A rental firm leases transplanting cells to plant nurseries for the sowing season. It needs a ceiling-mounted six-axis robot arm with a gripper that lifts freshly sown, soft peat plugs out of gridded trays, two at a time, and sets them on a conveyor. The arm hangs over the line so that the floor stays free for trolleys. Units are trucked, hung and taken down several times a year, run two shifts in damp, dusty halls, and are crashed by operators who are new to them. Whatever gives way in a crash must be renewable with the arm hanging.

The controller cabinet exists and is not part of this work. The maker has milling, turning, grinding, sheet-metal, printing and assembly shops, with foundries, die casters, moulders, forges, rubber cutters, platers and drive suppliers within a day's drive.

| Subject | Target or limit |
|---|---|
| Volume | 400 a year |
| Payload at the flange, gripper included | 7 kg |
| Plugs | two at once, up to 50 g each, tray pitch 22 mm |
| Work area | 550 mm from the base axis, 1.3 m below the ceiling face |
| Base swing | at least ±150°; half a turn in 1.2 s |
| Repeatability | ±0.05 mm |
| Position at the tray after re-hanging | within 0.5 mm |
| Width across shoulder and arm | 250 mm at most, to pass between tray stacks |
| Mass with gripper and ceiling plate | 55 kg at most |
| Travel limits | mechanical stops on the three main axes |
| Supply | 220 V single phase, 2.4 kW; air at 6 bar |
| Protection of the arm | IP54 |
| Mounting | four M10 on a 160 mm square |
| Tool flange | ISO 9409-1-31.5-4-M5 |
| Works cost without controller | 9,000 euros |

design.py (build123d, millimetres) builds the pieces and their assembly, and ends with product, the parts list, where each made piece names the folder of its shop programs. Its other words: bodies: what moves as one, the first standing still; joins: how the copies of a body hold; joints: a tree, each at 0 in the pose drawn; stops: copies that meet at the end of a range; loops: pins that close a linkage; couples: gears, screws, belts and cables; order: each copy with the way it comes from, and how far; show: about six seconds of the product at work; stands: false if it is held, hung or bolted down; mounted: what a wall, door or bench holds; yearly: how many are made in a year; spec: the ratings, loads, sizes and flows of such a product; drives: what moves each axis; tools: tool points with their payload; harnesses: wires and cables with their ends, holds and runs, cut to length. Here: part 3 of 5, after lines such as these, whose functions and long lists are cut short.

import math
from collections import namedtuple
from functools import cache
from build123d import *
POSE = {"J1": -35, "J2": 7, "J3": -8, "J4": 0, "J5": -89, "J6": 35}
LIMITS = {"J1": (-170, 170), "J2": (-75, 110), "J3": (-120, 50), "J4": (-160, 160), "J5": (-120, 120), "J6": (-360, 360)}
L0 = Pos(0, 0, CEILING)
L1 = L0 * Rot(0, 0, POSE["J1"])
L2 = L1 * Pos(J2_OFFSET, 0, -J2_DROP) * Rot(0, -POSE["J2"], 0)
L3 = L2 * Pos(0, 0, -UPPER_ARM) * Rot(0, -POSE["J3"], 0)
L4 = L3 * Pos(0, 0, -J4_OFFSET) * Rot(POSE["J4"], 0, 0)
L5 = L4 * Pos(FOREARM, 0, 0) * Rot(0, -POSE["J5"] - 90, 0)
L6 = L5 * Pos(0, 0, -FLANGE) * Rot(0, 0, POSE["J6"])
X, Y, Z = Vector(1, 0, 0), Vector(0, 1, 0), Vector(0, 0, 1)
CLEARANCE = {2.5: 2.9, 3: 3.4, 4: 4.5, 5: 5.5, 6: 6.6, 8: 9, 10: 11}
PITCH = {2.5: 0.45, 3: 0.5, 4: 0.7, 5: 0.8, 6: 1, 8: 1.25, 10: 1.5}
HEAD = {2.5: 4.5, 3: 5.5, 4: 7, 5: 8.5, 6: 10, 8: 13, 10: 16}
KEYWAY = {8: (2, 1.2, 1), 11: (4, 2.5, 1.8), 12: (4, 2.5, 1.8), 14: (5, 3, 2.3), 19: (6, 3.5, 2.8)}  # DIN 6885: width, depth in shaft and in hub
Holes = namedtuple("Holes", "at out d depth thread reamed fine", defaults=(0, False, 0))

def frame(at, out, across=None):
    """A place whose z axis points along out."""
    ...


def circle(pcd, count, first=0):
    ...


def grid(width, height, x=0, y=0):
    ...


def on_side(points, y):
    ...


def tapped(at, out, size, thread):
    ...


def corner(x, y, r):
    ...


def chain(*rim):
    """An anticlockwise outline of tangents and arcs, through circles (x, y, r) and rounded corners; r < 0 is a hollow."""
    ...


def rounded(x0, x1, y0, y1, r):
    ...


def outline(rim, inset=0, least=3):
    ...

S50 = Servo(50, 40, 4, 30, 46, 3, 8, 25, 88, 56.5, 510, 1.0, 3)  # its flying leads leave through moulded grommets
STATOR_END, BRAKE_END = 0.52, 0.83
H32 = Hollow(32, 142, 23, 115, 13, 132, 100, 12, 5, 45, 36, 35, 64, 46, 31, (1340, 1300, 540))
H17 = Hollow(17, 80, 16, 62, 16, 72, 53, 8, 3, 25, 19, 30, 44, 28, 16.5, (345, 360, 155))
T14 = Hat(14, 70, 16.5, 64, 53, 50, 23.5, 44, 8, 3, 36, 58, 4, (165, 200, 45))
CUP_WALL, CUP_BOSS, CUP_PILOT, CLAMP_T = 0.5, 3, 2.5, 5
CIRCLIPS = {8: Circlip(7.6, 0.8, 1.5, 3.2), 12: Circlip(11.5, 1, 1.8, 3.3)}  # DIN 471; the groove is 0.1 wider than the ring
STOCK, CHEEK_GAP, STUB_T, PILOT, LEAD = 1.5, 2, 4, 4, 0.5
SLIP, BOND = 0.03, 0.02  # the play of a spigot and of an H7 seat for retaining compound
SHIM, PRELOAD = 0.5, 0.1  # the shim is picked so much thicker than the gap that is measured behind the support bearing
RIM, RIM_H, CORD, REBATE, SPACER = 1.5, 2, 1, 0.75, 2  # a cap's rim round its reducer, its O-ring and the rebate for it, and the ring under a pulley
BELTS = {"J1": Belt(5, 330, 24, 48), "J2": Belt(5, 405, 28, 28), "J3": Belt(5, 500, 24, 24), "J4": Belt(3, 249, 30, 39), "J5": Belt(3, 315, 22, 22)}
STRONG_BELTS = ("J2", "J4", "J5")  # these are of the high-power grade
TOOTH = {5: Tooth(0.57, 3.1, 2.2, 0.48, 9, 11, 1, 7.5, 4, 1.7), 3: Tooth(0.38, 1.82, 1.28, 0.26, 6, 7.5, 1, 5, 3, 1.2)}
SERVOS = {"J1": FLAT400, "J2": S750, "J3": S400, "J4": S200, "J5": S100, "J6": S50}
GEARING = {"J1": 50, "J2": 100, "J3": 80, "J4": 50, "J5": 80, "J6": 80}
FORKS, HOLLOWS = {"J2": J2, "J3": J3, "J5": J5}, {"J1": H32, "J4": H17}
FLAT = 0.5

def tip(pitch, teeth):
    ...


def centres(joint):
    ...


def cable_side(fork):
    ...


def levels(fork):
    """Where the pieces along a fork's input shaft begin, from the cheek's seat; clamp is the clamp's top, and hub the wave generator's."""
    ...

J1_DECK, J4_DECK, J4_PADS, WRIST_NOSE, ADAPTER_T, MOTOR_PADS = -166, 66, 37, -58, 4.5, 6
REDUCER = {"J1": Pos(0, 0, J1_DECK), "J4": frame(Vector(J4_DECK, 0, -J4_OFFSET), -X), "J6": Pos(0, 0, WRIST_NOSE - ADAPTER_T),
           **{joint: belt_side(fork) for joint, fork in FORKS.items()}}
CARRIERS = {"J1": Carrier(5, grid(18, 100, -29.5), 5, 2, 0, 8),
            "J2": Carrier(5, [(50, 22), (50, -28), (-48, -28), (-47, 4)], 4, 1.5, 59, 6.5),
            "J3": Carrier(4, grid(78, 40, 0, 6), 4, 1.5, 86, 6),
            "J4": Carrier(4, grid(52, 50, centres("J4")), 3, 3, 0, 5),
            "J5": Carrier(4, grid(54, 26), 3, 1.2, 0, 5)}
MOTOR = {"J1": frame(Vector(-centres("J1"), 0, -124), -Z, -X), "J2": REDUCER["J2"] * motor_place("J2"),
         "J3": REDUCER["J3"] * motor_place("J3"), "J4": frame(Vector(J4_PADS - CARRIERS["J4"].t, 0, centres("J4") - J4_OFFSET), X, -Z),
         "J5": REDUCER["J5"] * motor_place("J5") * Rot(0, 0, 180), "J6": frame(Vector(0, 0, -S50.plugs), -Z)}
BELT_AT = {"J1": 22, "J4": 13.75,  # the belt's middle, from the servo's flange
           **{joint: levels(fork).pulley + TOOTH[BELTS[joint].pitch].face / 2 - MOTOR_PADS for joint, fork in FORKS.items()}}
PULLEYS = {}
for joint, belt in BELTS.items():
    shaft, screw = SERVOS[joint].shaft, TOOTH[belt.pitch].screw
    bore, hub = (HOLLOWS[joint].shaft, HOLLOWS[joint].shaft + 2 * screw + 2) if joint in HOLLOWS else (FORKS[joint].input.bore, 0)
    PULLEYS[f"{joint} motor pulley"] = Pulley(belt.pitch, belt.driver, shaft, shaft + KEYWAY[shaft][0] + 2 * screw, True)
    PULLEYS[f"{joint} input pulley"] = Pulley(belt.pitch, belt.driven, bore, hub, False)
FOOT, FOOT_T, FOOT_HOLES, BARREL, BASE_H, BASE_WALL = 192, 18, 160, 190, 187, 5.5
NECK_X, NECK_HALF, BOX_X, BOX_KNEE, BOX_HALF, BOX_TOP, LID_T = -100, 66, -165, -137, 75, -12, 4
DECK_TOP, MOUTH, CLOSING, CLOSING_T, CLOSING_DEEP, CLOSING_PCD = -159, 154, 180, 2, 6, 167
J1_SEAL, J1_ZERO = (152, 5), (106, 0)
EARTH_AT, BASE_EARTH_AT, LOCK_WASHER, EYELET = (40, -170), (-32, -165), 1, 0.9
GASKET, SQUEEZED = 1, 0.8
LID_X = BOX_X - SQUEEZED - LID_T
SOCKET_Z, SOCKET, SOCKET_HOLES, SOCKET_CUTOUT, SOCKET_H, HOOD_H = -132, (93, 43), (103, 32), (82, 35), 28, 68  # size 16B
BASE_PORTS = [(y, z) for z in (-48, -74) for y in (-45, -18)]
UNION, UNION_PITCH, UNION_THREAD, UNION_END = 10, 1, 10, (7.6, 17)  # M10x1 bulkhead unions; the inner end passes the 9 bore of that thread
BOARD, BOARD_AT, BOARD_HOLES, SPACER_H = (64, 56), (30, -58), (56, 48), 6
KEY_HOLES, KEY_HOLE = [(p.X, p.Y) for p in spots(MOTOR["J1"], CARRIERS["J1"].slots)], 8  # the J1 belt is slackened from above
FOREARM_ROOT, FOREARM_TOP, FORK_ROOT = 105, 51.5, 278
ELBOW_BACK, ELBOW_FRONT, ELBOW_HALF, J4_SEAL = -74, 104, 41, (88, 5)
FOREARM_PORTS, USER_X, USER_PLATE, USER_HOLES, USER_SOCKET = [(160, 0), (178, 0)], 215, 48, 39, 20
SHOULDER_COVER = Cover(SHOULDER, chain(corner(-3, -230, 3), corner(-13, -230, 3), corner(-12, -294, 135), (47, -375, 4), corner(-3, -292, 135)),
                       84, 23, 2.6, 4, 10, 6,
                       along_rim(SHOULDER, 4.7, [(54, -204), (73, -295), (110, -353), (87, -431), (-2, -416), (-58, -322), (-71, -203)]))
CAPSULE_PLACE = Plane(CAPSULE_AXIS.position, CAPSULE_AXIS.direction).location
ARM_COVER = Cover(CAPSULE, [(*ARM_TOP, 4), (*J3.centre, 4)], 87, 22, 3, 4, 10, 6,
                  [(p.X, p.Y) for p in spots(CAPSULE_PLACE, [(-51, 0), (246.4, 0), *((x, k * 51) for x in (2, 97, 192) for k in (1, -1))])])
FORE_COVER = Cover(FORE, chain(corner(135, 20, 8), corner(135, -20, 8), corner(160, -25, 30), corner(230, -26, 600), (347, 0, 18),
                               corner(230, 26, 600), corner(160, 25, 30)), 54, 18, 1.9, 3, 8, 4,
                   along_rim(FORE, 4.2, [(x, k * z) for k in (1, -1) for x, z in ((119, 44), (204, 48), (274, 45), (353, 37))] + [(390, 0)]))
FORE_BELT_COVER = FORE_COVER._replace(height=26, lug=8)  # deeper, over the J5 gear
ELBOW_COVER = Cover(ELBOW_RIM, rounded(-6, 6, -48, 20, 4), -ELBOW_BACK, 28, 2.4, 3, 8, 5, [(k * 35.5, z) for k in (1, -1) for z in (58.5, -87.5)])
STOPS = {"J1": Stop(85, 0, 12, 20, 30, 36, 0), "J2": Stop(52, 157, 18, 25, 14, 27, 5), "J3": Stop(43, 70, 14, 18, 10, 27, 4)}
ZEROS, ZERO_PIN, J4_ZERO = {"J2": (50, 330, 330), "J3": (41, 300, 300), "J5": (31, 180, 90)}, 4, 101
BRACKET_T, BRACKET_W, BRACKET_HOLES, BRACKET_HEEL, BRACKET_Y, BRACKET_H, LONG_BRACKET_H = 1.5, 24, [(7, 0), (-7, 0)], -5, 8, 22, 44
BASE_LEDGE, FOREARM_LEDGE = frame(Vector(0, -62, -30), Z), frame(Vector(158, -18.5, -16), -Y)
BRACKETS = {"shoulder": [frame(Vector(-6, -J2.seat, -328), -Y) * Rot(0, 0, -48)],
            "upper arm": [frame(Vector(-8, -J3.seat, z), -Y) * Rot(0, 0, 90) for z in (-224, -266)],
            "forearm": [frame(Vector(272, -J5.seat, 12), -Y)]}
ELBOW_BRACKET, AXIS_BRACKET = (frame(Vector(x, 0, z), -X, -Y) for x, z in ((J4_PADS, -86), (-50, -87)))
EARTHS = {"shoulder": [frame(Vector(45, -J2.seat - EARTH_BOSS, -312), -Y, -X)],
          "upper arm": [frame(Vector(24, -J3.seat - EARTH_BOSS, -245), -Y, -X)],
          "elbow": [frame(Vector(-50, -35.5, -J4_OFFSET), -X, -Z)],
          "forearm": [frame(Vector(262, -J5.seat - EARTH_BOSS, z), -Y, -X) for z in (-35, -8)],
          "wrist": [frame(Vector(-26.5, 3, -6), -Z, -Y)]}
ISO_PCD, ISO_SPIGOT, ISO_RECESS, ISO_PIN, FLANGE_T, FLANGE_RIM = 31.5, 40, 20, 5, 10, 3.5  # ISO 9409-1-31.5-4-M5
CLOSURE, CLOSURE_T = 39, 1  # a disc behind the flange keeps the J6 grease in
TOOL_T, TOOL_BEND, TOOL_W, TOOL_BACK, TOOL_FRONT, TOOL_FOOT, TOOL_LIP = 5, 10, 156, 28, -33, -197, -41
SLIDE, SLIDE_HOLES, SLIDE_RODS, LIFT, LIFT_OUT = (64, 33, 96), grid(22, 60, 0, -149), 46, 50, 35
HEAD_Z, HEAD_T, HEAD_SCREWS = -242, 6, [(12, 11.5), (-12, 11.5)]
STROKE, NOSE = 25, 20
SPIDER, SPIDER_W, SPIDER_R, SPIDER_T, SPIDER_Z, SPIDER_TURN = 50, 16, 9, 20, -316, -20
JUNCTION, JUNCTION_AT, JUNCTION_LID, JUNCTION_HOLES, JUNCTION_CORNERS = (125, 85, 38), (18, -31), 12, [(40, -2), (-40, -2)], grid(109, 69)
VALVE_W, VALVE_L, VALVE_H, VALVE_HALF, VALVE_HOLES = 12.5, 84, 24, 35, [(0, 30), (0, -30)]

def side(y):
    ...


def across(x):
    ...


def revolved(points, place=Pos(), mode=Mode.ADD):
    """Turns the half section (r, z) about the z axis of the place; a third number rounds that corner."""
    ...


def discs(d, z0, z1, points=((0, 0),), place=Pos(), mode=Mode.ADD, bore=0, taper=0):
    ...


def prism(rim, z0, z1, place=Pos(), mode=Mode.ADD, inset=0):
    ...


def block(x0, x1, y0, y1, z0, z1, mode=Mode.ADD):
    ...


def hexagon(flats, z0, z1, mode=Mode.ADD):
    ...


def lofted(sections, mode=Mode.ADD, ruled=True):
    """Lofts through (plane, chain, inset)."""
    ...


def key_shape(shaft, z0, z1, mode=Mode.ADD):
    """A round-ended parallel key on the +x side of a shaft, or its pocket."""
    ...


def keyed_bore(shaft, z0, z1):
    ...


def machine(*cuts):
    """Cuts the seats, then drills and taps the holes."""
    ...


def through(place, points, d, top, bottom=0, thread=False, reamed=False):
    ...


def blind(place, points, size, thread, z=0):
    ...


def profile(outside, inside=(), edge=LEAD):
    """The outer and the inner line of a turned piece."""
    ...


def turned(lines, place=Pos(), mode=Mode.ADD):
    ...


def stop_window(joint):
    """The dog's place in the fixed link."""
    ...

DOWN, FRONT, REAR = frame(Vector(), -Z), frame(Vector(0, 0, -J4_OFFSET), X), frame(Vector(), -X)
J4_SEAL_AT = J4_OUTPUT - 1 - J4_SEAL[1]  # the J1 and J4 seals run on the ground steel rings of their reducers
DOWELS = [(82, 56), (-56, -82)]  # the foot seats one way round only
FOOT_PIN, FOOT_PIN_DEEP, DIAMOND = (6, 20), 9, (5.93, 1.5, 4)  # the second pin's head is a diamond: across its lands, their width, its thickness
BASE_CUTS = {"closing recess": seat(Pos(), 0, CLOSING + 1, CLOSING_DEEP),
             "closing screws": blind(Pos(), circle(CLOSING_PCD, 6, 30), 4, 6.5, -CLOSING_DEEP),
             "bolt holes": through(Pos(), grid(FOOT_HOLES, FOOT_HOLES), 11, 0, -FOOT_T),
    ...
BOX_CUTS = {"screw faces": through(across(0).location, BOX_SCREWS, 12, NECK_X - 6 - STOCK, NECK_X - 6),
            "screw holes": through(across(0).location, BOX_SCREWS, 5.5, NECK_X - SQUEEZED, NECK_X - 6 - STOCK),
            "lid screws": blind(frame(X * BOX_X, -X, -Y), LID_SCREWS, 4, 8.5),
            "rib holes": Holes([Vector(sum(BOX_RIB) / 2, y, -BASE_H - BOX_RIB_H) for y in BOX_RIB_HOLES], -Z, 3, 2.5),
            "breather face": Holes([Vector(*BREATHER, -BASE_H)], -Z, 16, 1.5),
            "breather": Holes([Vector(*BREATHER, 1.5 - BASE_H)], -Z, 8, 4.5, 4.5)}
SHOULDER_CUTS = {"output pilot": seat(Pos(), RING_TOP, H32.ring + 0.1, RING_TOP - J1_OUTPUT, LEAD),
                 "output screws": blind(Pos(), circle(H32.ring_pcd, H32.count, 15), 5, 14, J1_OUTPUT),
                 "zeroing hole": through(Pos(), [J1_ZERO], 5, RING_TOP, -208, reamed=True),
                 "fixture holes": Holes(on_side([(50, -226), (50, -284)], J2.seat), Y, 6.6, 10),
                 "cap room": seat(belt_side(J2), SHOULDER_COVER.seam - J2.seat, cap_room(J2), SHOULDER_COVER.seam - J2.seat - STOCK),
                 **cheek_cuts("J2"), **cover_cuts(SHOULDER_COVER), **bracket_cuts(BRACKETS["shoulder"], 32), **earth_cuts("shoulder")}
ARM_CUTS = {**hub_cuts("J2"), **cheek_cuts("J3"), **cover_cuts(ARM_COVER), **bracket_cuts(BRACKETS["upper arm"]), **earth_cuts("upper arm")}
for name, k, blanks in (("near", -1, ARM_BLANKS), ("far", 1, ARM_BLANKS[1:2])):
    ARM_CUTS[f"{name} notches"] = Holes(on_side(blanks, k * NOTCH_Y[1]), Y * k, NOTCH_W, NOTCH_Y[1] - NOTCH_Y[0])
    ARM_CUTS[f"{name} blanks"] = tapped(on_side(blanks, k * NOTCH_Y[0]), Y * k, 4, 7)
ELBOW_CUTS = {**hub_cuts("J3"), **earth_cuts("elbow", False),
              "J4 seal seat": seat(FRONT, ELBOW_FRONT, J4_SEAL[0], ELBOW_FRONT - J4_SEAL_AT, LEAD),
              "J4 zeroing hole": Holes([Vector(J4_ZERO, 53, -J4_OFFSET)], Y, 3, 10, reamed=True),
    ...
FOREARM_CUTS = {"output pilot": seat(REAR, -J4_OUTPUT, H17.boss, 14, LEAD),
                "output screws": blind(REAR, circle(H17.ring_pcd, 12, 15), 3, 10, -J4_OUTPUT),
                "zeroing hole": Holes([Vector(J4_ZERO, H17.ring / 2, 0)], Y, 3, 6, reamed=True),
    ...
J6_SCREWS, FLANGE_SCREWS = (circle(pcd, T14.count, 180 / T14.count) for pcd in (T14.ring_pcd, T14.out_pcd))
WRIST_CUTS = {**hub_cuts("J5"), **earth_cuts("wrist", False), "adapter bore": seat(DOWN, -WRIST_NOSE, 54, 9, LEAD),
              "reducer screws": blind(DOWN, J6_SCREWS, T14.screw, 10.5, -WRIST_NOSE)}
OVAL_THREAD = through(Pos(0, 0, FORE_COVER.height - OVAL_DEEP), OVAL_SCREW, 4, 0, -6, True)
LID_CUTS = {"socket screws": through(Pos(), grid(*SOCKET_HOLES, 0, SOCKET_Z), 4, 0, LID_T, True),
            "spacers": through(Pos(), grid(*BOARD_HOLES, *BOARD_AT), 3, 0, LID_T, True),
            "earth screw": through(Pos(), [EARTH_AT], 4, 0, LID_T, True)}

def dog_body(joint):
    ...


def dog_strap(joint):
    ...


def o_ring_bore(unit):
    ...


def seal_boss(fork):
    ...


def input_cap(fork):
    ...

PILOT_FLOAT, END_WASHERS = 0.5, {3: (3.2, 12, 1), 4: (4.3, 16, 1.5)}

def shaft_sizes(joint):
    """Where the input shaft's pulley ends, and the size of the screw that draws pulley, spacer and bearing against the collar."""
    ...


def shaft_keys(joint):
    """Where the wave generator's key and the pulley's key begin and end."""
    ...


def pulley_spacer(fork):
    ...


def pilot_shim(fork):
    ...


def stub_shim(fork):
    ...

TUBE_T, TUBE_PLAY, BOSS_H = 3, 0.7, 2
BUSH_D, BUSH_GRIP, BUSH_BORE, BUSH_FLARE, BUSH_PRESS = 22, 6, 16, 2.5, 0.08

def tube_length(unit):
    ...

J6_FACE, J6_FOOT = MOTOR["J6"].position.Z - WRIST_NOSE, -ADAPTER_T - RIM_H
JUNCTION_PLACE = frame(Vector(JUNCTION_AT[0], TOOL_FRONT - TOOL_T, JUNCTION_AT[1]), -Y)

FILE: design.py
def make_lip_seal(shaft, outer, width):
    """Drawn free: the lip stands inside the shaft's size, and the jacket outside the seat's."""
    a, b = shaft / 2 - 0.25, outer / 2 + 0.15
    with BuildPart() as seal:
        revolved([(a, 0.5), (a + 1, 0.5), (a + 1.8, width - 1.2), (b - 1.2, width - 1.2), (b - 1.2, 0), (b, 0), (b, width), (a + 0.8, width)])
    return seal.part


def make_o_ring(unit):
    with BuildPart() as ring:
        with BuildSketch(Plane.XZ), Locations(((o_ring_bore(unit) + CORD) / 2, 0)):
            RegularPolygon(CORD / 2, 8, major_radius=False, rotation=22.5)
        revolve(axis=Axis.Z)
    return ring.part


def servo_section(servo):
    notch = servo.pcd / math.sqrt(8) - HEAD[servo.screw] / 2 - 0.7
    with BuildSketch() as section:
        Rectangle(servo.square - 0.4, servo.square - 0.4)
        with GridLocations(2 * notch + 30, 2 * notch + 30, 2, 2):
            RectangleRounded(30, 30, 3, mode=Mode.SUBTRACT)
    return section.sketch


def servo_sockets(servo):
    """The mouths of the power socket and the encoder socket, or of the two leads' grommets."""
    ys = [k * servo.square / 8 for k in (1, -1)]
    if servo.plugs:
        return [frame(Vector(servo.square / 2 - 0.2 + servo.leads, y, -servo.plugs), X, Z) for y in ys]
    return [frame(Vector(0, y, -servo.length), -Z) for y in ys]


def socket_pockets(servo):
    for mouth, half, deep in zip(servo_sockets(servo), (3.7, 2.7), (6.2, 4.7)):
        if servo.leads:
            discs(7, -servo.leads - 1, 0, place=mouth)
        else:
            prism(rounded(-5.2, 5.2, -half, half, 0.3), -deep, 0, mouth, Mode.SUBTRACT)


@cache
def make_stator(servo):
    end = STATOR_END * servo.length
    with BuildPart() as stator:
        with BuildSketch():
            RectangleRounded(servo.square, servo.square, servo.square / 8)
        extrude(amount=-servo.flange)
        extrude(servo_section(servo), -end)
        discs(servo.pilot, 0, 2.5)
        discs(servo.square / 2 + 1, -end, -servo.flange - 2, mode=Mode.SUBTRACT)
        discs(servo.shaft + 0.1, -end, 2.5, mode=Mode.SUBTRACT)
        discs(CLEARANCE[servo.screw], -servo.flange, 0, circle(servo.pcd, 4, 45), mode=Mode.SUBTRACT)
    return stator.part


def rotor_thread(servo):
    return blind(Pos(), [(0, 0)], servo.screw, 2 * servo.screw, servo.reach)


@cache
def make_rotor(servo):
    back, front = 1 - STATOR_END * servo.length, -servo.flange - 2.1
    with BuildPart() as rotor:
        turned(profile([(0.75 * servo.shaft, 9 - servo.length, back), (servo.square / 2, back, front), (servo.shaft - 0.01, front, servo.reach)], edge=0.3))
        key_shape(servo.shaft, 9, servo.reach - 1)
        machine(rotor_thread(servo))
    return rotor.part


@cache
def make_brake(servo):
    with BuildPart() as brake:
        extrude(Pos(0, 0, -STATOR_END * servo.length) * servo_section(servo), (STATOR_END - BRAKE_END) * servo.length)
        discs(0.75 * servo.shaft + 0.1, -servo.length, 0, mode=Mode.SUBTRACT)
        if servo.plugs:
            socket_pockets(servo)
    return brake.part


@cache
def make_encoder(servo):
    with BuildPart() as encoder:
        discs(0.85 * servo.square, -servo.length, -BRAKE_END * servo.length)
        fillet(encoder.edges().sort_by(Axis.Z)[0], 2)
        discs(0.75 * servo.shaft + 1, 8 - servo.length, 0, mode=Mode.SUBTRACT)
        if not servo.plugs:
            socket_pockets(servo)
    return encoder.part


def make_cup_case(fork):
    """The circular spline."""
    cup, z = fork.cup, levels(fork)
    with BuildPart() as case:
        turned(profile([(cup.pilot, z.spline - CUP_PILOT, z.spline), (cup.flange, z.spline, z.cap)],
                       [(cup.cup + 2, z.spline - CUP_PILOT, z.spline), (cup.cup + 0.1, z.spline, z.cap)], 0.3))
        discs(CLEARANCE[cup.screw], z.spline, z.cap, circle(cup.pcd, cup.count, fork.first), mode=Mode.SUBTRACT)
    return case.part


def make_cup_output(fork):
    """The flexspline."""
    cup, z = fork.cup, levels(fork)
    floor = z.cup + CUP_BOSS
    with BuildPart() as output:
        discs(cup.cup, floor - CUP_WALL, z.cap - 0.5)
        discs(cup.cup - 2 * CUP_WALL, floor, z.cap, mode=Mode.SUBTRACT)
        discs(cup.boss, z.cup, floor)
        discs(cup.bore, z.cup, floor, mode=Mode.SUBTRACT)
        discs(CLEARANCE[cup.out_screw], z.cup, floor, circle(cup.out_pcd, cup.out_count), mode=Mode.SUBTRACT)
    return output.part


def make_cup_cam(fork):
    """The wave generator is ordered with a dished plug, whose keyed hub stands back from the cap's seal."""
    z, dish = levels(fork), seal_boss(fork) + 1.5
    with BuildPart() as cam:
        turned(profile([(dish + 5, z.hub, z.spline), (fork.cup.cup - 2 * CUP_WALL - 0.1, z.spline, z.cap - 0.7)], edge=0.2))
        discs(dish, z.collar, z.cap, mode=Mode.SUBTRACT)
        keyed_bore(fork.input.bore, z.hub, z.collar)
    return cam.part


HAT_THREADS = blind(DOWN, FLANGE_SCREWS, T14.screw, 6, T14.length)
HAT_TEETH, HAT_SEAL, HAT_SHAFT, HAT_WEB = 6 - T14.length, T14.seal_t - T14.ring_t, J6_FACE + ADAPTER_T - S50.reach, 2


def roller_row(play=0, mode=Mode.ADD):
    r, z = T14.race / 2 + play, HAT_SEAL + 5
    revolved([(r - 1, z - 3), (r + 2, z), (r - 1, z + 3)], mode=mode)


def make_hat_case():
    """The flexspline, with the outer ring of the crossed-roller bearing."""
    with BuildPart() as case:
        turned(profile([(T14.ring, -T14.ring_t, 0)],
                       [(T14.seal, -T14.ring_t, HAT_SEAL), (T14.race + 0.1, HAT_SEAL, -2.4), (T14.cup - 2 * CUP_WALL, -2.4, 0)], 0.3))
        discs(T14.cup, 0.5 - T14.length, -1, bore=T14.cup - 2 * CUP_WALL)
        roller_row(0.05, Mode.SUBTRACT)
        discs(CLEARANCE[T14.screw], -T14.ring_t, 0, J6_SCREWS, mode=Mode.SUBTRACT)
    return case.part


def make_hat_output():
    """The circular spline, with the inner ring and the rollers."""
    with BuildPart() as output:
        turned(profile([(T14.spline, -T14.length, HAT_SEAL + 1.5), (T14.race, HAT_SEAL + 1.5, -3)],
                       [(T14.cup + 0.1, -T14.length, HAT_TEETH), (T14.cup + 2, HAT_TEETH, -3)], 0.3))
        roller_row()
        machine(HAT_THREADS)
    return output.part


def make_hat_cam():
    """The wave generator is keyed to the servo's shaft, and a screw draws its web against the shaft's end."""
    with BuildPart() as cam:
        turned(profile([(T14.cup - 2 * CUP_WALL - 0.1, 1 - T14.length, HAT_TEETH), (S50.shaft + 7, HAT_TEETH, -2)], edge=0.3))
        keyed_bore(S50.shaft, HAT_SHAFT, 0)
        discs(CLEARANCE[S50.screw], -T14.length, 0, mode=Mode.SUBTRACT)
        discs(8, -T14.length, HAT_SHAFT - HAT_WEB, mode=Mode.SUBTRACT)
    return cam.part


def hollow_threads(unit):
    face = -unit.case_t - unit.ring_t - BOSS_H
    return (blind(Pos(), circle(unit.case_pcd, unit.count, 180 / unit.count), unit.screw, 2 * unit.screw + 1),
            through(Pos(), circle(unit.tube_pcd, 3, 60), 3, face, face + BOSS_H + 4, True))


def make_hollow_case(unit):
    with BuildPart() as case:
        foot = 4.1 - unit.case_t - unit.ring_t
        turned(profile([(unit.case - SLIP, foot, 0)], [(0.72 * unit.case, foot, -4), (unit.shaft + 0.1, -4, 0)], 0.3))
        machine(hollow_threads(unit)[0])
    return case.part


def make_hollow_output(unit):
    face = -unit.case_t - unit.ring_t
    with BuildPart() as output:
        turned(profile([(unit.boss - SLIP, face - BOSS_H, face), (unit.ring - SLIP, face, -unit.case_t)],
                       [(unit.bore - 0.6, face - BOSS_H, face + 4), (unit.case + 0.06, face + 4, -unit.case_t)], 0.3))
        discs(0.72 * unit.case - 0.1, face + 3, -5, bore=0.72 * unit.case - 1.7)
        discs(CLEARANCE[unit.screw], face, 0, circle(unit.ring_pcd, 12, 15), mode=Mode.SUBTRACT)
        machine(hollow_threads(unit)[1])
    return output.part


def make_hollow_cam(unit):
    r = unit.shaft / 2
    with BuildPart() as cam:
        discs(unit.shaft - 0.01, 5 - unit.case_t - unit.ring_t, unit.reach, bore=unit.bore)
        discs(0.72 * unit.case - 1.8, -13, -4.1, bore=unit.bore)
        block(r - FLAT, r + 1, -r, r, unit.reach - 10, unit.reach, Mode.SUBTRACT)
        block(-r, r, r - FLAT, r + 1, unit.reach - 10, unit.reach, Mode.SUBTRACT)
    return cam.part


def pulley_screws(name):
    """The two tapped holes in a pulley's hub, each with the radius at which its screw bears: on the key and the shaft, or on two flats."""
    pitch, _, bore, hub, _ = PULLEYS[name]
    tooth, reach = TOOTH[pitch], (hub - bore) / 2 + 1
    tips = (KEYWAY[bore][0] - KEYWAY[bore][1], 0) if bore in KEYWAY else (-FLAT, -FLAT)
    return [(Holes([way * hub / 2 + Z * ((tooth.face + tooth.hub) / 2 + tooth.flange)], way, tooth.screw, reach, reach), bore / 2 + proud)
            for way, proud in zip((X, Y), tips) if hub]


def make_pulley(name):
    """Its origin is the belt's middle. Each groove has a round root, flared flanks and rounded crests."""
    pitch, teeth, bore, hub, flanged = PULLEYS[name]
    tooth, r = TOOTH[pitch], tip(pitch, teeth) / 2
    crest, half, top = r - tooth.crest, tooth.face / 2, tooth.face / 2 + tooth.flange + tooth.hub
    flare = math.degrees(math.asin(1.01 * (tooth.groove / 2 + tooth.crest) / crest))
    rows = [[(x, y, radius) for x, y in circle(2 * at, teeth, turn)]
            for at, turn, radius in ((crest, -flare, tooth.crest), (r - tooth.deep + tooth.groove / 2, 0, -tooth.groove / 2), (crest, flare, tooth.crest))]
    with BuildPart() as wheel:
        prism([arc for groove in zip(*rows) for arc in groove], -half, half)
        for k in (1, -1) * flanged:
            discs(2 * r + 5, k * half, k * (half + tooth.flange))
        if hub:
            discs(hub, half, top)
        if bore in KEYWAY:
            keyed_bore(bore, -top, top)
        else:
            discs(bore, -top, top, mode=Mode.SUBTRACT)
        machine(*(holes for holes, _ in pulley_screws(name)))
    return wheel.part


def make_belt(joint):
    belt, span = BELTS[joint], centres(joint)
    tooth, rim = TOOTH[belt.pitch], [(0, 0, tip(belt.pitch, belt.driver) / 2), (span, 0, tip(belt.pitch, belt.driven) / 2)]
    runs = outline(rim, tooth.deep - tooth.groove / 2).edges().filter_by(GeomType.LINE)
    with BuildPart() as band:
        with BuildSketch():
            add(Face(outline(rim, -tooth.back)))
            add(Face(outline(rim)), mode=Mode.SUBTRACT)
            with Locations(*[run @ (s / run.length) for run in runs for s in range(3 * belt.pitch, int(run.length) - 3 * belt.pitch, belt.pitch)]):
                Circle(tooth.groove / 2 - 0.1)
        extrude(amount=tooth.width / 2, both=True)
    return band.part


def make_main_socket():
    (w, h), (cw, ch) = SOCKET, SOCKET_CUTOUT
    with BuildPart() as socket:
        prism(rounded(-w / 2 - 10, w / 2 + 10, -h / 2 - 1, h / 2 + 1, 4), 0, 4)
        prism(rounded(-w / 2, w / 2, -h / 2, h / 2, 5), 4, SOCKET_H)
        prism(rounded(-w / 2 - 1, w / 2 + 1, -h / 2 - 1, h / 2 + 1, 5), SOCKET_H - 5, SOCKET_H)
        prism(rounded(1 - cw / 2, cw / 2 - 1, 1 - ch / 2, ch / 2 - 1, 3), -4, 0)
        discs(6, -h / 2 - 4, h / 2 + 4, [(k * 27, 12) for k in (1, -1)], side(0).location)
        discs(CLEARANCE[4], 0, 4, grid(*SOCKET_HOLES), mode=Mode.SUBTRACT)
    return socket.part


@cache
def make_socket_lever():
    w, h = SOCKET
    with BuildPart() as lever:
        prism(chain((27, 12, 6), corner(w / 2 + 6, 24, 3), corner(w / 2 + 6, 40, 3), (36, 36, 5)), -h / 2 - 3, h / 2 + 3, side(0).location)
        block(0, w / 2 + 2, -h / 2 - 1.5, h / 2 + 1.5, 0, 50, Mode.SUBTRACT)
        discs(6, -h, h, [(27, 12)], side(0).location, Mode.SUBTRACT)
        discs(5, -h, h, [(36, 36)], side(0).location, Mode.SUBTRACT)
    return lever.part

def make_plug_hood():
    (w, h), top = SOCKET, SOCKET_H + HOOD_H
    with BuildPart() as hood:
        lofted([(Plane.XY.offset(z), rounded(-w / 2, w / 2, -h / 2, h / 2, 5), inset) for z, inset in ((SOCKET_H, 0), (top, 1.5))])
        fillet(hood.edges().group_by(Axis.Z)[-1], 2.5)
        for z in range(SOCKET_H + 26, top - 8, 7):
            block(-30, 30, -h / 2, h / 2, z, z + 2)
        discs(5, -h / 2 - 4, h / 2 + 4, [(k * 36, 36) for k in (1, -1)], side(0).location)
        block(4 - w / 2, w / 2 - 4, 4 - h / 2, h / 2 - 4, SOCKET_H + 16, top - 8, Mode.SUBTRACT)
        discs(32, top - 8, top, mode=Mode.SUBTRACT)
    return hood.part


@cache
def make_gland(size, cable):
    with BuildPart() as gland:
        discs(size, -8, 0.5 * size)
        hexagon(1.25 * size, 0, 0.18 * size)
        hexagon(1.25 * size, 0.35 * size, 0.7 * size)
        discs(1.2 * size, 0.7 * size, 0.95 * size)
        fillet(gland.edges().group_by(Axis.Z)[-1], 0.15 * size)
        discs(cable, -8, size, mode=Mode.SUBTRACT)
    return gland.part


@cache
def make_air_union():
    end, reach = UNION_END
    with BuildPart() as union:
        hexagon(13, 0, 5)
        turned(profile([(end, -reach, -UNION_THREAD), (UNION, -UNION_THREAD, 0), (11.5, 0, 12), (7, 12, 13.5), (11, 13.5, 15.5)], [(4, -reach, 15.5)], 0.3))
    return union.part


def make_user_socket():
    with BuildPart() as socket:
        prism(rounded(-13.5, 13.5, -13.5, 13.5, 3), 0, 2)
        turned(profile([(17, -12, 1), (21, 1, 17)]))
        block(-5.2, 5.2, -2.7, 2.7, -12, -7.3, Mode.SUBTRACT)
        discs(CLEARANCE[2.5], 0, 2, grid(USER_SOCKET, USER_SOCKET), mode=Mode.SUBTRACT)
    return socket.part


def make_socket_cap():
    with BuildPart() as cap:
        discs(28, 10, 20)
        fillet(cap.edges().sort_by(Axis.Z)[-1], 2)
        discs(14, -2, 2, [(-19, 9)], side(0).location, bore=10)
        discs(21, 10, 17, mode=Mode.SUBTRACT)
    return cap.part


@cache
def make_spacer():
    with BuildPart() as spacer:
        hexagon(5.5, 0, SPACER_H)
        discs(3, -LID_T, 0)
        discs(3, 0.8, SPACER_H, mode=Mode.SUBTRACT)
    return spacer.part


SLIDE_Y, PISTON = TOOL_BACK - SLIDE[1] / 2, -162
SLIDE_RODS_AT = [(k * SLIDE_RODS / 2, SLIDE_Y) for k in (1, -1)]
SLIDE_THREADS = [tapped(on_side(SLIDE_HOLES, TOOL_BACK), Y, 5, 8.5), Holes(on_side([(0, -111), (0, -186)], TOOL_BACK - SLIDE[1]), -Y, 5, 5, 5)]
END_PLATE_THREADS = through(Pos(), HEAD_SCREWS, 5, HEAD_Z, HEAD_Z + 8, True)


@cache
def make_lift_cylinder():
    w, deep, high = SLIDE
    with BuildPart() as body:
        prism(rounded(-w / 2, w / 2, TOOL_BACK - deep, TOOL_BACK, 2), TOOL_FOOT, TOOL_FOOT + high)
        for x in (-16, -10, 10, 16):
            block(x - 1.5, x + 1.5, TOOL_BACK - deep, TOOL_BACK - deep + 3, TOOL_FOOT, TOOL_FOOT + high, Mode.SUBTRACT)
        discs(10.06, TOOL_FOOT, TOOL_FOOT + high, SLIDE_RODS_AT, mode=Mode.SUBTRACT)
        discs(8.06, TOOL_FOOT, PISTON, [(0, SLIDE_Y)], mode=Mode.SUBTRACT)
        discs(16.06, PISTON + LIFT_OUT - LIFT, PISTON + 8 + LIFT_OUT, [(0, SLIDE_Y)], mode=Mode.SUBTRACT)
        machine(*SLIDE_THREADS)
    return body.part


@cache
def make_lift_rods():
    with BuildPart() as rods:
        prism(rounded(-31, 31, SLIDE_Y - 12.5, SLIDE_Y + 12.5, 2), HEAD_Z, HEAD_Z + 8)
        discs(10, HEAD_Z + 8, PISTON + 22, SLIDE_RODS_AT)
        discs(8, HEAD_Z + 8, PISTON, [(0, SLIDE_Y)])
        discs(16, PISTON, PISTON + 8, [(0, SLIDE_Y)])
        machine(END_PLATE_THREADS)
    return rods.part


CYLINDER_PORTS = Holes([Vector(12, 0, z) for z in (12, 100)], X, 5, 5, 5)
COUPLING_H, ROD_THREAD = 36, (9, 8)  # the rod's thread inside the coupling and above it
ROD_END = SPIDER_Z + SPIDER_T / 2 + COUPLING_H - HEAD_Z


@cache
def make_needle_cylinder():
    with BuildPart() as body:
        turned(profile([(NOSE, -14, 0), (27, 0, 22), (21.5, 22, 90), (27, 90, 112), (20, 112, 128)]))
        block(12, 15, -10, 10, 0, 112, Mode.SUBTRACT)
        discs(8.06, -14, 50, mode=Mode.SUBTRACT)
        discs(20.06, 70 - STROKE, 80, mode=Mode.SUBTRACT)
        machine(CYLINDER_PORTS)
    return body.part


def spanner_flats(size, z0, z1):
    for k in (1, -1):
        block(k * size / 2, k * size, -size, size, z0, z1, Mode.SUBTRACT)


@cache
def make_needle_piston():
    with BuildPart() as piston:
        turned(profile([(8, ROD_END - ROD_THREAD[0], 70), (20, 70, 80)], edge=0.3))
        spanner_flats(7, ROD_END + ROD_THREAD[1] + 1, ROD_END + ROD_THREAD[1] + 5)
    return piston.part


@cache
def make_coupling():
    with BuildPart() as coupling:
        hexagon(11, 0, 5)
        turned(profile([(6, -12, 1), (8, 1, 14), (22, 14, COUPLING_H)], edge=0.6))
        discs(8, COUPLING_H - 10, COUPLING_H, mode=Mode.SUBTRACT)
        spanner_flats(19, COUPLING_H - 6, COUPLING_H)
    return coupling.part


SPEED_OUTLET = frame(Vector(22, 0, 10), X)


@cache
def make_speed_valve():
    with BuildPart() as valve:
        turned(profile([(5, -4, 0), (11, 0, 17), (4, 17, 23), (8, 23, 27)], edge=0.3))
        discs(11.5, -20, 0, place=SPEED_OUTLET)
    return valve.part


BOX_GLANDS = [frame(Vector(-JUNCTION[0] / 2, 0, 20), -X), frame(Vector(2, JUNCTION[1] / 2, 20), Y)]
TERMINALS = [frame(Vector(-22, 0, 20), -X), frame(Vector(2, -24, 20), Y)]
JUNCTION_RIM = rounded(-JUNCTION[0] / 2, JUNCTION[0] / 2, -JUNCTION[1] / 2, JUNCTION[1] / 2, 8)
JUNCTION_THREADS = blind(Pos(), JUNCTION_CORNERS, 4, 10, JUNCTION[2])
VALVE_PLACE = Pos(19, 4, JUNCTION_LID) * Rot(0, 0, -35)
LID_THREADS = through(VALVE_PLACE, VALVE_HOLES, 4, 0, -JUNCTION_LID, True)


def make_junction_box():
    with BuildPart() as box:
        prism(JUNCTION_RIM, 0, JUNCTION[2])
        prism(JUNCTION_RIM, 3, JUNCTION[2], mode=Mode.SUBTRACT, inset=3)
        discs(12, 3, JUNCTION[2], JUNCTION_CORNERS)
        for x, y in ((-13, 12), (18, TERMINALS[1].position.Y)):  # terminal block
            block(TERMINALS[0].position.X, x, -34, y, 3, 26)
        machine(JUNCTION_THREADS, through(Pos(), JUNCTION_HOLES, CLEARANCE[4], 3), *(through(gland, [(0, 0)], 20.5, 0, -3) for gland in BOX_GLANDS))
    return box.part


def make_junction_lid():
    with BuildPart() as lid:
        prism(JUNCTION_RIM, 0, JUNCTION_LID)
        fillet(lid.edges().group_by(Axis.Z)[-1], 3)
        prism(JUNCTION_RIM, 0, JUNCTION_LID - 3, mode=Mode.SUBTRACT, inset=3)
        discs(12, 0, JUNCTION_LID - 3, [*JUNCTION_CORNERS, *((p.X, p.Y) for p in LID_THREADS.at)])
        discs(8, 8, JUNCTION_LID, JUNCTION_CORNERS, mode=Mode.SUBTRACT)
        machine(LID_THREADS, through(Pos(), JUNCTION_CORNERS, CLEARANCE[4], 8))
    return lid.part


HOSE = 6
VALVE_OUTLETS = [frame(Vector(10 * k - 35, -VALVE_HALF - 6, 7), -Y) for k in range(8)]
VALVE_INLETS, VALVE_LEADS = [frame(Vector(12 * k - 12, VALVE_HALF + 6, 7), Y) for k in range(4)], frame(Vector(-VALVE_L / 2 - 8, 0, 24), -X)
EXHAUSTS = [Holes([Vector(30, k * 9, 17 + VALVE_H)], Y * k, 5, 5, 5) for k in (1, -1)]
MANIFOLD, MANIFOLD_HEAD = Pos(-30, -94, 64) * Rot(0, 58, 0), Pos(17, 0, 66) * Rot(0, 32, 0)
MANIFOLD_OUTLETS = [MANIFOLD_HEAD * Pos(x, y) for x, y in sorted(grid(10.5, 10.5), reverse=True)]


def make_valve_island():
    with BuildPart() as island:
        block(-41, 41, -VALVE_HALF, VALVE_HALF, 0, 14)
        for y in ((k - 1.5) * VALVE_W for k in range(4)):
            prism(rounded(-16, VALVE_L / 2, y - VALVE_W / 2 + 0.4, y + VALVE_W / 2 - 0.4, 1), 14, 10 + VALVE_H)
            prism(rounded(-VALVE_L / 2 - 6, -17, y - VALVE_W / 2 + 0.4, y + VALVE_W / 2 - 0.4, 1), 14, 14 + VALVE_H)
            discs(3, 14 + VALVE_H, 15 + VALVE_H, [(-VALVE_L / 2 - 3, y + k * 3.2) for k in (1, -1)], bore=1.2)  # the coil's screws
        prism(rounded(24, 36, -9, 9, 1), 10 + VALVE_H, 23 + VALVE_H)
        block(-VALVE_L / 2 - 8, -VALVE_L / 2 - 5, -23, 23, 20, 28)
        for port in VALVE_OUTLETS + VALVE_INLETS:
            discs(9, -7, 0, place=port)
        for port in VALVE_INLETS:
            discs(HOSE, -HOSE, 0, place=port, mode=Mode.SUBTRACT)
        discs(CLEARANCE[4], 0, 14, VALVE_HOLES, mode=Mode.SUBTRACT)
        machine(*EXHAUSTS)
    return island.part


@cache
def make_silencer():
    with BuildPart() as silencer:
        hexagon(11, 0, 4)
        revolved([(0, -4), (2.5, -4), (2.5, 1), (5.2, 1), (4.5, 19, 1.5), (0, 19)])
        discs(3, -4, 16, mode=Mode.SUBTRACT)
    return silencer.part


def make_air_manifold():
    with BuildPart() as manifold:
        turned(profile([(17, 0, 17), (13, 17, 70), (9, 70, 82), (13, 82, 86)]))
        prism(rounded(-11, 11, -11, 11, 5), -22, -11, MANIFOLD_HEAD)
        for outlet in MANIFOLD_OUTLETS:
            discs(10, -12, 0, place=outlet, bore=HOSE)
            discs(HOSE - 2, -14, 0, place=outlet, mode=Mode.SUBTRACT)
        prism(rounded(-8.5, 8.5, -8.5, 8.5, 3), -20, -13, MANIFOLD_HEAD, Mode.SUBTRACT)
        discs(7, 0, 60, mode=Mode.SUBTRACT)
    return manifold.part


def make_supply_hose(k):
    """One of the four short hoses that the manifold stands on."""
    a, b = MANIFOLD * MANIFOLD_OUTLETS[k], JUNCTION_PLACE * Pos(0, 0, JUNCTION[2]) * VALVE_PLACE * VALVE_INLETS[k]
    start, end = ([(port * Pos(0, 0, z)).position for z in (-HOSE, 2, reach + 8 * k)] for port, reach in ((a, 32), (b, 52)))
    with BuildPart() as hose:
        with BuildLine() as path:
            Line(*start[:2])
            Bezier(start[1], start[2], end[2], end[1])
            Line(end[1], end[0])
        with BuildSketch(Plane(a).offset(-HOSE)):
            Circle(HOSE / 2)
            Circle(HOSE / 2 - 1, mode=Mode.SUBTRACT)
        sweep(path=path.wire())
    return hose.part


# ---------------------------------------------------------------- parts list
PIECES, AT, BODIES, JOINS = {}, {}, {"base": []}, []
WHITE, BLACK, CAST, ALLOY, SHEET = "#f2f2f0 paint", "#141416 paint", "aluminium A356", "aluminium 6061-T6", "mild steel S235"
BEDDED = Pos(0, 0, (SQUEEZED - GASKET) / 2)  # a gasket is drawn at its free thickness
LINKS = {"base": L0, "shoulder": L1, "upper arm": L2, "elbow": L3, "forearm": L4, "wrist": L5, "flange": L6}
CARRIES = dict(zip(LIMITS, zip(LINKS, list(LINKS)[1:])))  # each joint's fixed and moving link


def fit(name, body, places, entry):
    PIECES[name] = entry
    for place in places if isinstance(places, list) else [places]:
        AT.setdefault(name, []).append(place)
        BODIES.setdefault(body, []).append(f"{name}-{len(AT[name])}")


def female(*cuts):
    return [{"male": False, "d": cut.d, "pitch": cut.fine or PITCH.get(cut.d, 1.5), "from": at, "to": at - cut.out * cut.thread}
            for cut in cuts if isinstance(cut, Holes) and cut.thread for at in cut.at]


def male(d, z0, z1, fine=0):
    return [{"male": True, "d": d, "pitch": fine or PITCH.get(d, 1.5), "from": [0, 0, z0], "to": [0, 0, z1]}]


def made(name, body, places, material, finish, **more):
    fit(name, body, places, {"folder": name.lower().replace(" ", "_"), "material": material, "finish": finish, **more})


def bought(name, body, places, what, **more):
    fit(name, body, places, {"bought": what, **more})


def screws(name, body, places, size, length, standard="ISO4762", bright=False):
    """Black screws are of class 12.9, and bright ones A2-70. Those in metal, but for the earth screws, are set with a locking and sealing compound."""
    bought(name, body, places, f"{standard} M{size}x{length}", finish="stainless steel" if bright else "blackened steel")


def over(link, holes, grip=0):
    """The places of the screws for these holes, clamping so much."""
    return [link * frame(at + holes.out * grip, holes.out) for at in holes.at]


def pressed(a, b):
    JOINS.append([a, b, "press"])


def bonded(a, b):
    """A sliding fit that is filled with retaining compound."""
    JOINS.append([a, b, "glue"])


# The castings are heat-treated to T6 before they are machined; their process sheets leave that step out
made("Base", "base", L0, CAST, BLACK)
for body in ("shoulder", "upper arm", "elbow", "forearm", "wrist"):
    made(body.capitalize(), body, LINKS[body], CAST, WHITE)
CUTS = {"base": BASE_CUTS, "shoulder": SHOULDER_CUTS, "upper arm": ARM_CUTS, "elbow": ELBOW_CUTS, "forearm": FOREARM_CUTS, "wrist": WRIST_CUTS}


def list_servo(joint):
    body, servo = CARRIES[joint][0], SERVOS[joint]
    place = LINKS[body] * MOTOR[joint]
    unit = f"AC servo motor {servo.watts} W 220 V {servo.amps} A, frame {servo.square}, with 24 V brake and absolute encoder ({joint})"
    for part, on, finish, share in (("stator", body, "dark grey paint", 0.55), ("rotor", f"{joint} rotor", "steel", 0.2),
                                    ("brake", body, "black paint", 0.2), ("encoder", body, "black plastic", 0.05)):
        bought(f"{joint} {part}", on, place, unit, finish=finish, grams=round(share * servo.grams))
    PIECES[f"{joint} rotor"]["threads"] = female(rotor_thread(servo))
    grip = CARRIERS[joint].t if joint in CARRIERS else 4
    screws(f"{joint} servo screw", body, over(place, through(Pos(), circle(servo.pcd, 4, 45), servo.screw, -servo.flange)), servo.screw, servo.flange + grip)


def list_reducer(joint, unit, kind, case, output, cam, cam_body):
    """It is filled with grease; a film of anaerobic sealant closes the joint faces that have no O-ring."""
    parts = ("circular spline", "flexspline")[::-1 if unit is T14 else 1]
    for part, body, place, grams in zip((*parts, "wave generator"), (*CARRIES[joint], cam_body), (case, output, cam), unit.grams):
        bought(f"{joint} {part}", body, place, f"strain wave reducer size {unit.size}, {GEARING[joint]}:1, high-torque {kind}",
               finish="steel" if part == "wave generator" else "blackened steel", grams=grams)


def list_o_ring(joint, unit, face):
    bought(f"{joint} O-ring", CARRIES[joint][0], face * Pos(0, 0, REBATE / 2), f"ORING {o_ring_bore(unit)}x{CORD}", material="rubber NBR")


def list_pulley(name, body, place):
    pitch, teeth, bore, hub, flanged = PULLEYS[name]
    tooth, set_screws = TOOTH[pitch], pulley_screws(name)
    what = f"timing pulley HTD {teeth}-{pitch}M-{tooth.width}{' with flanges' * flanged}, bore {bore} H7{' with keyway' * (bore in KEYWAY)}"
    bought(name, body, place, what, material="aluminium 7075-T6", finish="aluminium", threads=female(*(holes for holes, _ in set_screws)))
    if hub:
        length = tooth.screw + 1
        places = [over(place, holes, r + length - hub / 2)[0] for holes, r in set_screws]
        screws(name.replace("pulley", "set screw"), body, places, tooth.screw, length, "ISO4026")


def list_belt_drive(joint):
    body, belt, carrier = CARRIES[joint][0], BELTS[joint], CARRIERS[joint]
    link, tooth = LINKS[body], TOOTH[belt.pitch]
    motor, (x, y, _) = link * MOTOR[joint], (MOTOR[joint].inverse() * REDUCER[joint]).position
    made(f"{joint} motor plate", body, motor, SHEET, "zinc steel")
    screws(f"{joint} plate screw", body, over(link, CUTS[body]["plate screws"], carrier.t), carrier.screw, {5: 16, 4: 2 * carrier.t + 2, 3: 10}[carrier.screw])
    bought(f"{joint} belt", body, motor * Pos(0, 0, BELT_AT[joint]) * Rot(0, 0, math.degrees(math.atan2(y, x))),
           f"timing belt HTD {belt.length}-{belt.pitch}M-{tooth.width}{', high-power grade CXP' * (joint in STRONG_BELTS)}",
           material="rubber CR", finish="black rubber", grams=belt.length * tooth.width // 270)
    outward, inward = Pos(0, 0, BELT_AT[joint]), Pos(0, 0, BELT_AT[joint]) * Rot(180, 0, 0)
    list_pulley(f"{joint} motor pulley", f"{joint} rotor", motor * (outward if joint == "J4" else inward))
    list_pulley(f"{joint} input pulley", f"{joint} input", motor * Pos(x, y) * inward)


def list_lip_seal(joint, body, place, shaft, outer, width, housing=None):
    bought(f"{joint} lip seal", body, place, f"radial shaft seal {shaft}x{outer}x{width}", material="rubber NBR", finish="black rubber",
           grams=outer * width // 30)
    pressed(f"{joint} lip seal-1", f"{housing or body.capitalize()}-1")


def list_bearing(name, bearing, place, inner, outer):
    """inner and outer: the bodies that carry the two rings."""
    for ring, body, size in (("inner", inner, bearing.ring**2 - bearing.bore**2), ("outer", outer, bearing.outer**2 - bearing.ring**2)):
        bought(f"{name} {ring} ring", body, place, f"ball bearing {bearing.name}", finish="steel", grams=round(size * bearing.width / 210, 1))


def list_input(joint, place, shaft):
    """The input shaft with all that it carries. Its pilot bearing slides in the clamp, as far as the shim."""
    fork, (fixed, moving), spin, (end, screw) = FORKS[joint], CARRIES[joint], f"{joint} input", shaft_sizes(joint)
    z, width, washer = levels(fork), KEYWAY[fork.input.bore][0], END_WASHERS[screw]
    made(f"{joint} input cap", fixed, place, ALLOY, "aluminium")
    made(f"{joint} input shaft", spin, shaft, "steel C45", "steel")
    list_bearing(f"{joint} input bearing", fork.input, place * Pos(0, 0, z.bearing), spin, fixed)
    list_bearing(f"{joint} pilot bearing", fork.pilot, place * Pos(0, 0, z.clamp + PILOT_FLOAT - fork.pilot.width), spin, moving)
    bought(f"{joint} pilot shim", moving, place * Pos(0, 0, z.clamp - fork.pilot.width), "shim ring {:g}x{:g}x{:g}".format(*pilot_shim(fork)),
           finish="steel", material="steel")
    bought(f"{joint} input seal", fixed, place * Pos(0, 0, z.seal), "radial shaft seal {}x{}x{}".format(*fork.input_seal), material="rubber FKM",
           finish="brown rubber", grams=fork.input_seal.outer * fork.input_seal.width // 30)
    for part in ("input bearing outer ring", "input seal"):
        pressed(f"{joint} {part}-1", f"{joint} input cap-1")
    screws(f"{joint} grease plug", fixed, over(place, input_cap(fork).cuts["grease holes"]), fork.cup.screw, math.floor(fork.cap_t), "ISO7380")
    bought(f"{joint} circlip", spin, shaft * Pos(0, 0, z.hub - CIRCLIPS[fork.input.bore].t), f"circlip DIN 471 for a shaft of {fork.input.bore}",
           material="spring steel", finish="blackened steel", flexible=True)
    JOINS.append([f"{joint} circlip-1", f"{joint} input shaft-1", "snap"])
    for bearing in ("input", "pilot"):
        pressed(f"{joint} {bearing} bearing inner ring-1", f"{joint} input shaft-1")
    for name, (low, high) in shaft_keys(joint).items():
        bought(f"{joint} {name} key", spin, shaft, f"parallel key DIN 6885 A {width}x{width}x{high - low:g}", material="steel C45", finish="steel")
    bought(f"{joint} spacer ring", spin, place * Pos(0, 0, z.spacer), "spacer ring {:g}x{:g}x{:g}".format(*pulley_spacer(fork)),
           finish="steel", material="steel")
    bought(f"{joint} end washer", spin, place * Pos(0, 0, end), "large washer {:g}x{:g}x{:g}".format(*washer), finish="zinc steel", material="steel")
    screws(f"{joint} end screw", spin, place * Pos(0, 0, end + washer[2]), screw, 2 * screw + 2, "ISO7380")


def list_fork(joint):
    fork, (fixed, moving) = FORKS[joint], CARRIES[joint]
    cup, z, link, hub, cuts, casting = fork.cup, levels(fork), LINKS[fixed], LINKS[moving], CUTS[fixed], f"{moving.capitalize()}-1"
    place, output, support = link * REDUCER[joint], hub * frame(Y * fork.seat, Y), hub * frame(-Y * (fork.half - fork.support.width), -Y)
    shaft = Location(place.position, AT[f"{joint} stator"][0].orientation)
    list_reducer(joint, cup, "component set", place, output, shaft, f"{joint} input")
    list_o_ring(joint, cup, place * Pos(0, 0, z.cap))
    list_input(joint, place, shaft)
    made(f"{joint} pot", fixed, place, "alloy steel 42CrMo4", "steel")
    # The reducer screws use the cheek's whole thread, 1.75 to 2 d. At 6.5, 3.2 and 1.4 N m (J2, J3, J5) they pull with half of what strips it.
    screws(f"{joint} reducer screw", fixed, over(link, cuts["reducer screws"], z.cap + fork.cap_t), cup.screw, 5 * cup.screw + 10)
    made(f"{joint} cup clamp", moving, output, "steel C45", "steel")
    screws(f"{joint} output screw", moving, over(hub, CUTS[moving]["output screws"], CUP_BOSS + CLAMP_T), cup.out_screw, {32: 22, 25: 18, 17: 16}[cup.size])
    list_bearing(f"{joint} main bearing", fork.main, output * Pos(0, 0, z.cup - fork.main.width), moving, fixed)
    pressed(f"{joint} main bearing inner ring-1", casting)  # both rings are pressed on wet with retaining compound
    pressed(f"{joint} main bearing outer ring-1", f"{joint} pot-1")
    list_lip_seal(joint, moving, hub * frame(Y * (fork.half - fork.seal_t), Y), fork.pot.d, fork.seal, fork.seal_t)
    made(f"{joint} stub", fixed, link * cable_side(fork), "steel C45", "blackened steel")
    list_bearing(f"{joint} support bearing", fork.support, support, fixed, moving)
    pressed(f"{joint} support bearing inner ring-1", f"{joint} stub-1")
    bonded(f"{joint} support bearing outer ring-1", casting)  # it cures with the joint assembled, in line with the main bearing
    bought(f"{joint} shim", fixed, support * Pos(0, 0, fork.support.width - PRELOAD / 2), "shim ring {:g}x{:g}x{:g}".format(*stub_shim(fork)),
           finish="steel", material="steel")
    screws(f"{joint} stub screw", fixed, over(link, cuts["stub screws"], STUB_T), fork.stub_screw, 2 * fork.stub_screw + STUB_T)
    screws(f"{joint} zeroing plug", fixed, over(link, cuts["zeroing plug"]), ZERO_PIN + 1, 6, "ISO4026")


def list_stop(joint):
    stop, body = STOPS[joint], CARRIES[joint][0]
    place = LINKS[body] * (cable_side(FORKS[joint]) if joint in FORKS else stop_window(joint).place) * Rot(0, 0, stop.bearing)
    middle = place * Pos(0, 0, stop.depth / 2 - dog_body(joint).depth)
    made(f"{joint} stop dog", body, place, "steel C45", "blackened steel")
    made(f"{joint} stop buffer", body, [middle * Rot(turn, 0, 0) * Pos(0, 0, -stop.depth / 2) for turn in (0, 180)], "TPU", "black rubber")
    for k in (1, 2):
        bonded(f"{joint} stop buffer-{k}", f"{joint} stop dog-1")
        if joint not in FORKS:
            bonded(f"{joint} stop buffer-{k}", "Base-1")
    if joint in FORKS:
        screws(f"{joint} stop screw", body, over(LINKS[body], CUTS[body]["stop screws"], dog_strap(joint).depth), stop.screw, 4 * stop.screw - 4)


def list_hollow(joint, place, *tube):
    unit, (fixed, moving) = HOLLOWS[joint], CARRIES[joint]
    face = place * Pos(0, 0, -unit.case_t - unit.ring_t - BOSS_H)
    turn = Rot(0, 0, POSE[joint])
    list_reducer(joint, unit, "hollow unit with crossed-roller bearing", place, place * turn, place, f"{joint} input")
    for part, holes in zip(("circular spline", "flexspline"), hollow_threads(unit)):
        PIECES[f"{joint} {part}"]["threads"] = female(holes)
    screws(f"{joint} reducer screw", fixed, over(place, hollow_threads(unit)[0], CUTS[fixed]["deck screws"].depth), unit.screw, unit.screw + 11)
    screws(f"{joint} output screw", moving, over(LINKS[moving], CUTS[moving]["output screws"], unit.ring_t), unit.screw, 5 * unit.screw + 10)
    made(f"{joint} cable tube", moving, face * turn, *tube)
    screws(f"{joint} tube screw", moving, over(place * turn, hollow_threads(unit)[1], TUBE_T), 3, 8)


for joint in LIMITS:
    list_servo(joint)
for joint in BELTS:
    list_belt_drive(joint)
for joint in FORKS:
    list_fork(joint)
list_hollow("J1", L0 * REDUCER["J1"] * Rot(0, 0, 180), "acetal (POM)", "white plastic")
list_hollow("J4", L3 * REDUCER["J4"] * Rot(0, 0, 90), ALLOY, "aluminium")
made("J4 cable bush", "forearm", [AT["J4 cable tube"][0] * mouth for mouth in (Pos(0, 0, tube_length(H17) - BUSH_GRIP), frame(-Z * TUBE_T, -Z))],
     "acetal (POM)", "white plastic")
for k in (1, 2):
    pressed(f"J4 cable bush-{k}", "J4 cable tube-1")
list_lip_seal("J1", "base", L0 * DOWN * Pos(0, 0, BASE_H - J1_SEAL[1]), H32.ring, *J1_SEAL)
list_lip_seal("J4", "elbow", L3 * FRONT * Pos(0, 0, J4_SEAL_AT), H17.ring, *J4_SEAL)
for joint in STOPS:
    list_stop(joint)

HAT = L5 * REDUCER["J6"]
list_reducer("J6", T14, "hat unit with crossed-roller bearing", HAT, L6 * Pos(0, 0, FLANGE_T + T14.length), HAT, "J6 rotor")
PIECES["J6 circular spline"]["threads"] = female(HAT_THREADS)
list_o_ring("J6", T14, HAT)
list_lip_seal("J6", "wrist", HAT * frame(Z * HAT_SEAL, -Z), T14.spline, T14.seal, T14.seal_t, "J6 flexspline")
screws("J6 cam screw", "J6 rotor", over(AT["J6 rotor"][0], rotor_thread(S50), HAT_WEB), S50.screw, 6, "ISO7380")
made("J6 adapter", "wrist", L5 * Pos(0, 0, WRIST_NOSE), ALLOY, WHITE)  # only its rim is painted: its bare faces join the wrist to the servo's earth
screws("J6 reducer screw", "wrist", over(L5, WRIST_CUTS["reducer screws"], ADAPTER_T + T14.ring_t), T14.screw, 30)
made("Tool flange", "flange", L6, "stainless steel 304", "stainless steel")
made("Flange closure", "flange", L6 * Pos(0, 0, FLANGE_T - CLOSURE_T), "stainless steel 304", "stainless steel")
bonded("Flange closure-1", "Tool flange-1")
screws("Flange screw", "flange", over(AT["J6 circular spline"][0], HAT_THREADS, FLANGE_RIM), T14.screw, 8)


def list_cover(body, cover, name, place, holes, gasket_place=None):
    made(name, body, LINKS[body] * place * Pos(0, 0, SQUEEZED), CAST, WHITE)
    made(f"{body.capitalize()} gasket", body, LINKS[body] * (gasket_place or place) * BEDDED, "rubber NBR", "grey rubber")
    screws(f"{name} screw" if cover is FORE_BELT_COVER else f"{body.capitalize()} cover screw", body,
           over(LINKS[body], CUTS[body][holes], SQUEEZED + cover.lug), cover.screw, 2 * (math.ceil(cover.lug / 2) + cover.screw), bright=True)


for body, cover, far_cover, near, far, turn_over in (
        ("shoulder", SHOULDER_COVER, SHOULDER_COVER, "Shoulder cable cover", "Shoulder belt cover", Rot(180, 0, 0)),
        ("upper arm", ARM_COVER, ARM_COVER, "Upper arm cover", "Upper arm cover", CAPSULE_PLACE * Rot(180, 0, 0) * CAPSULE_PLACE.inverse()),
        ("forearm", FORE_COVER, FORE_BELT_COVER, "Forearm cable cover", "Forearm belt cover", Rot(180, 0, 0))):
    list_cover(body, cover, near, side(-cover.seam).location, "near cover screws")
    list_cover(body, far_cover, far, side(cover.seam).location * turn_over, "far cover screws", side(cover.seam + SQUEEZED).location)
list_cover("elbow", ELBOW_COVER, "Elbow cover", frame(X * ELBOW_BACK, -X, -Y), "cover screws")

screws("Blanking screw", "upper arm", over(L2, ARM_CUTS["near blanks"]) + over(L2, ARM_CUTS["far blanks"]), 4, 6, bright=True)
screws("Recess screw", "forearm", over(AT["Forearm cable cover"][0], OVAL_THREAD), 4, 6, "ISO7380", True)

HANGING = Pos(0, 0, BRACKET_T) * Rot(0, 180, 0)  # a bracket whose tongue hangs over a ledge
for body, ledge in (("base", BASE_LEDGE), ("forearm", FOREARM_LEDGE)):
    made("Cable bracket", body, LINKS[body] * ledge * HANGING, "steel DC01", "zinc steel")
    screws("Bracket screw", body, [LINKS[body] * ledge * Pos(x, y, BRACKET_T) for x, y in BRACKET_HOLES], 3, 5)
for body, places in BRACKETS.items():
    made("Cable bracket", body, [LINKS[body] * place for place in places], "steel DC01", "zinc steel")
    screws("Bracket screw", body, [LINKS[body] * place * Pos(x, y, BRACKET_T) for place in places for x, y in BRACKET_HOLES], 3, 5)
made("Long cable bracket", "elbow", L3 * ELBOW_BRACKET, "steel DC01", "zinc steel")
screws("Long bracket screw", "elbow", [L3 * ELBOW_BRACKET * Pos(x, y, BRACKET_T) for x, y in BRACKET_HOLES], 3, 6)
made("Axis cable bracket", "elbow", L3 * AXIS_BRACKET, "steel DC01", "zinc steel")
screws("Axis bracket screw", "elbow", over(L3, ELBOW_CUTS["axis bracket screws"], BRACKET_T), 3, 6)

LID, MAIN = L0 * across(LID_X).location, L0 * frame(Vector(LID_X, 0, SOCKET_Z), -X)
USER, CONNECTOR = L4 * Pos(USER_X, 0, FOREARM_TOP + SQUEEZED), "heavy-duty connector size 16B, 72 pins 10 A, with hood and levers"
made("Ceiling plate", "base", L0, SHEET, "#5a5a58 paint")
bought("Foot washer", "base", [L0 * frame(Vector(x, y, -FOOT_T), -Z) for x, y in grid(FOOT_HOLES, FOOT_HOLES)], "ISO7089 M10", finish="stainless steel")
screws("Foot bolt", "base", [place * Pos(0, 0, 2) for place in AT["Foot washer"]], 10, 35, bright=True)
bought("Foot dowel", "base", L0 * Pos(*DOWELS[0], -FOOT_PIN_DEEP), "ISO2338 {}x{}".format(*FOOT_PIN))
bought("Foot diamond pin", "base", L0 * frame(Vector(*DOWELS[1], -FOOT_PIN_DEEP), Z, Vector(DOWELS[0]) - Vector(DOWELS[1])),
       "diamond locating pin {} p6 x {}, head {}".format(*FOOT_PIN, DIAMOND[0]), finish="steel", material="steel")
made("Closing gasket", "base", L0 * Pos(0, 0, -CLOSING_DEEP) * BEDDED, "rubber NBR", "black rubber")
made("Closing plate", "base", L0 * Pos(0, 0, SQUEEZED - CLOSING_DEEP), "steel DC01", "zinc steel")

screws("Closing screw", "base", over(L0, BASE_CUTS["closing screws"], SQUEEZED + CLOSING_T), 4, 8, "ISO7380", True)
bought("Blind grommet", "base", [AT["Closing plate"][0] * Pos(x, y) for x, y in KEY_HOLES], "blind grommet for an 8 mm hole in 2 mm sheet",
       material="rubber NBR", finish="black rubber")
JOINS += [[f"Blind grommet-{k + 1}", "Closing plate-1", "snap"] for k in range(len(KEY_HOLES))]
made("Box gasket", "base", L0 * across(NECK_X - SQUEEZED).location * BEDDED, "rubber NBR", "black rubber")
made("Rear box", "base", L0, CAST, BLACK)
screws("Box screw", "base", over(L0, BASE_CUTS["box screws"], 6), 5, 16)
bought("Breather", "base", over(L0, BOX_CUTS["breather"]), "membrane vent plug M8, polyamide", finish="black plastic", grams=1, threads=male(8, 0, -6))
made("Lid gasket", "base", LID * Pos(0, 0, LID_T) * BEDDED, "rubber NBR", "black rubber")
made("Rear lid", "base", LID, SHEET, BLACK, threads=female(*LID_CUTS.values()))
screws("Lid screw", "base", over(L0, BOX_CUTS["lid screws"], SQUEEZED + LID_T), 4, 12)
# Sockets, glands and unions are sold with their sealing washers, which are drawn as one with them
bought("Main socket", "base", MAIN, CONNECTOR, finish="dark grey paint", grams=230)
bought("Socket lever", "base", [MAIN, MAIN * Rot(0, 0, 180)], CONNECTOR, finish="zinc steel", grams=20)
bought("Plug hood", "base", MAIN, CONNECTOR, finish="#77787a paint", grams=260,
       threads=female(through(Pos(), [(0, 0)], 32, SOCKET_H + HOOD_H, SOCKET_H + HOOD_H - 8, True)))
bought("Main gland", "base", MAIN * Pos(0, 0, SOCKET_H + HOOD_H), "cable gland M32, nickel-plated brass", finish="chrome", grams=90, threads=male(32, 0, -8))
screws("Socket screw", "base", over(LID, LID_CUTS["socket screws"], 4), 4, 8, bright=True)
bought("Earth lock washer", "base", [LID * Pos(*EARTH_AT, LID_T), *over(L0, BASE_CUTS["earth screw"])], "serrated lock washer for M4",
       material="spring steel", finish="zinc steel")
for name, washer, length in zip(("Lid earth screw", "Base earth screw"), AT["Earth lock washer"], (6, 8)):
    screws(name, "base", washer * Pos(0, 0, LOCK_WASHER + EYELET), 4, length, bright=True)
for body, studs in EARTHS.items():
    bought("Earth lock washer", body, [LINKS[body] * stud for stud in studs], "serrated lock washer for M4", material="spring steel", finish="zinc steel")
    screws("Link earth screw", body, [LINKS[body] * stud * Pos(0, 0, LOCK_WASHER + EYELET) for stud in studs], 4, 8, bright=True)
for body, places in (("base", [LID * frame(Vector(port), -Z) for port in BASE_PORTS]), ("forearm", over(L4, FOREARM_CUTS["air ports"]))):
    bought("Air union", body, places, f"push-in bulkhead union M{UNION}x{UNION_PITCH} for 4 mm tube", finish="chrome", grams=12,
           threads=male(UNION, 0, -UNION_THREAD, UNION_PITCH))
bought("Union nut", "base", [LID * Pos(*port, LID_T) for port in BASE_PORTS], f"ISO4035 M{UNION}x{UNION_PITCH}", finish="chrome")
for k, spare in enumerate((2, 4), 1):
    bought("Air plug", "base", AT["Air union"][spare - 1] * frame(-Z * UNION_END[1], -Z), "blanking stem for a 4 mm push-in union",
           material="PP", finish="white plastic")
    pressed(f"Air plug-{k}", f"Air union-{spare}")  # the union's collet grips it
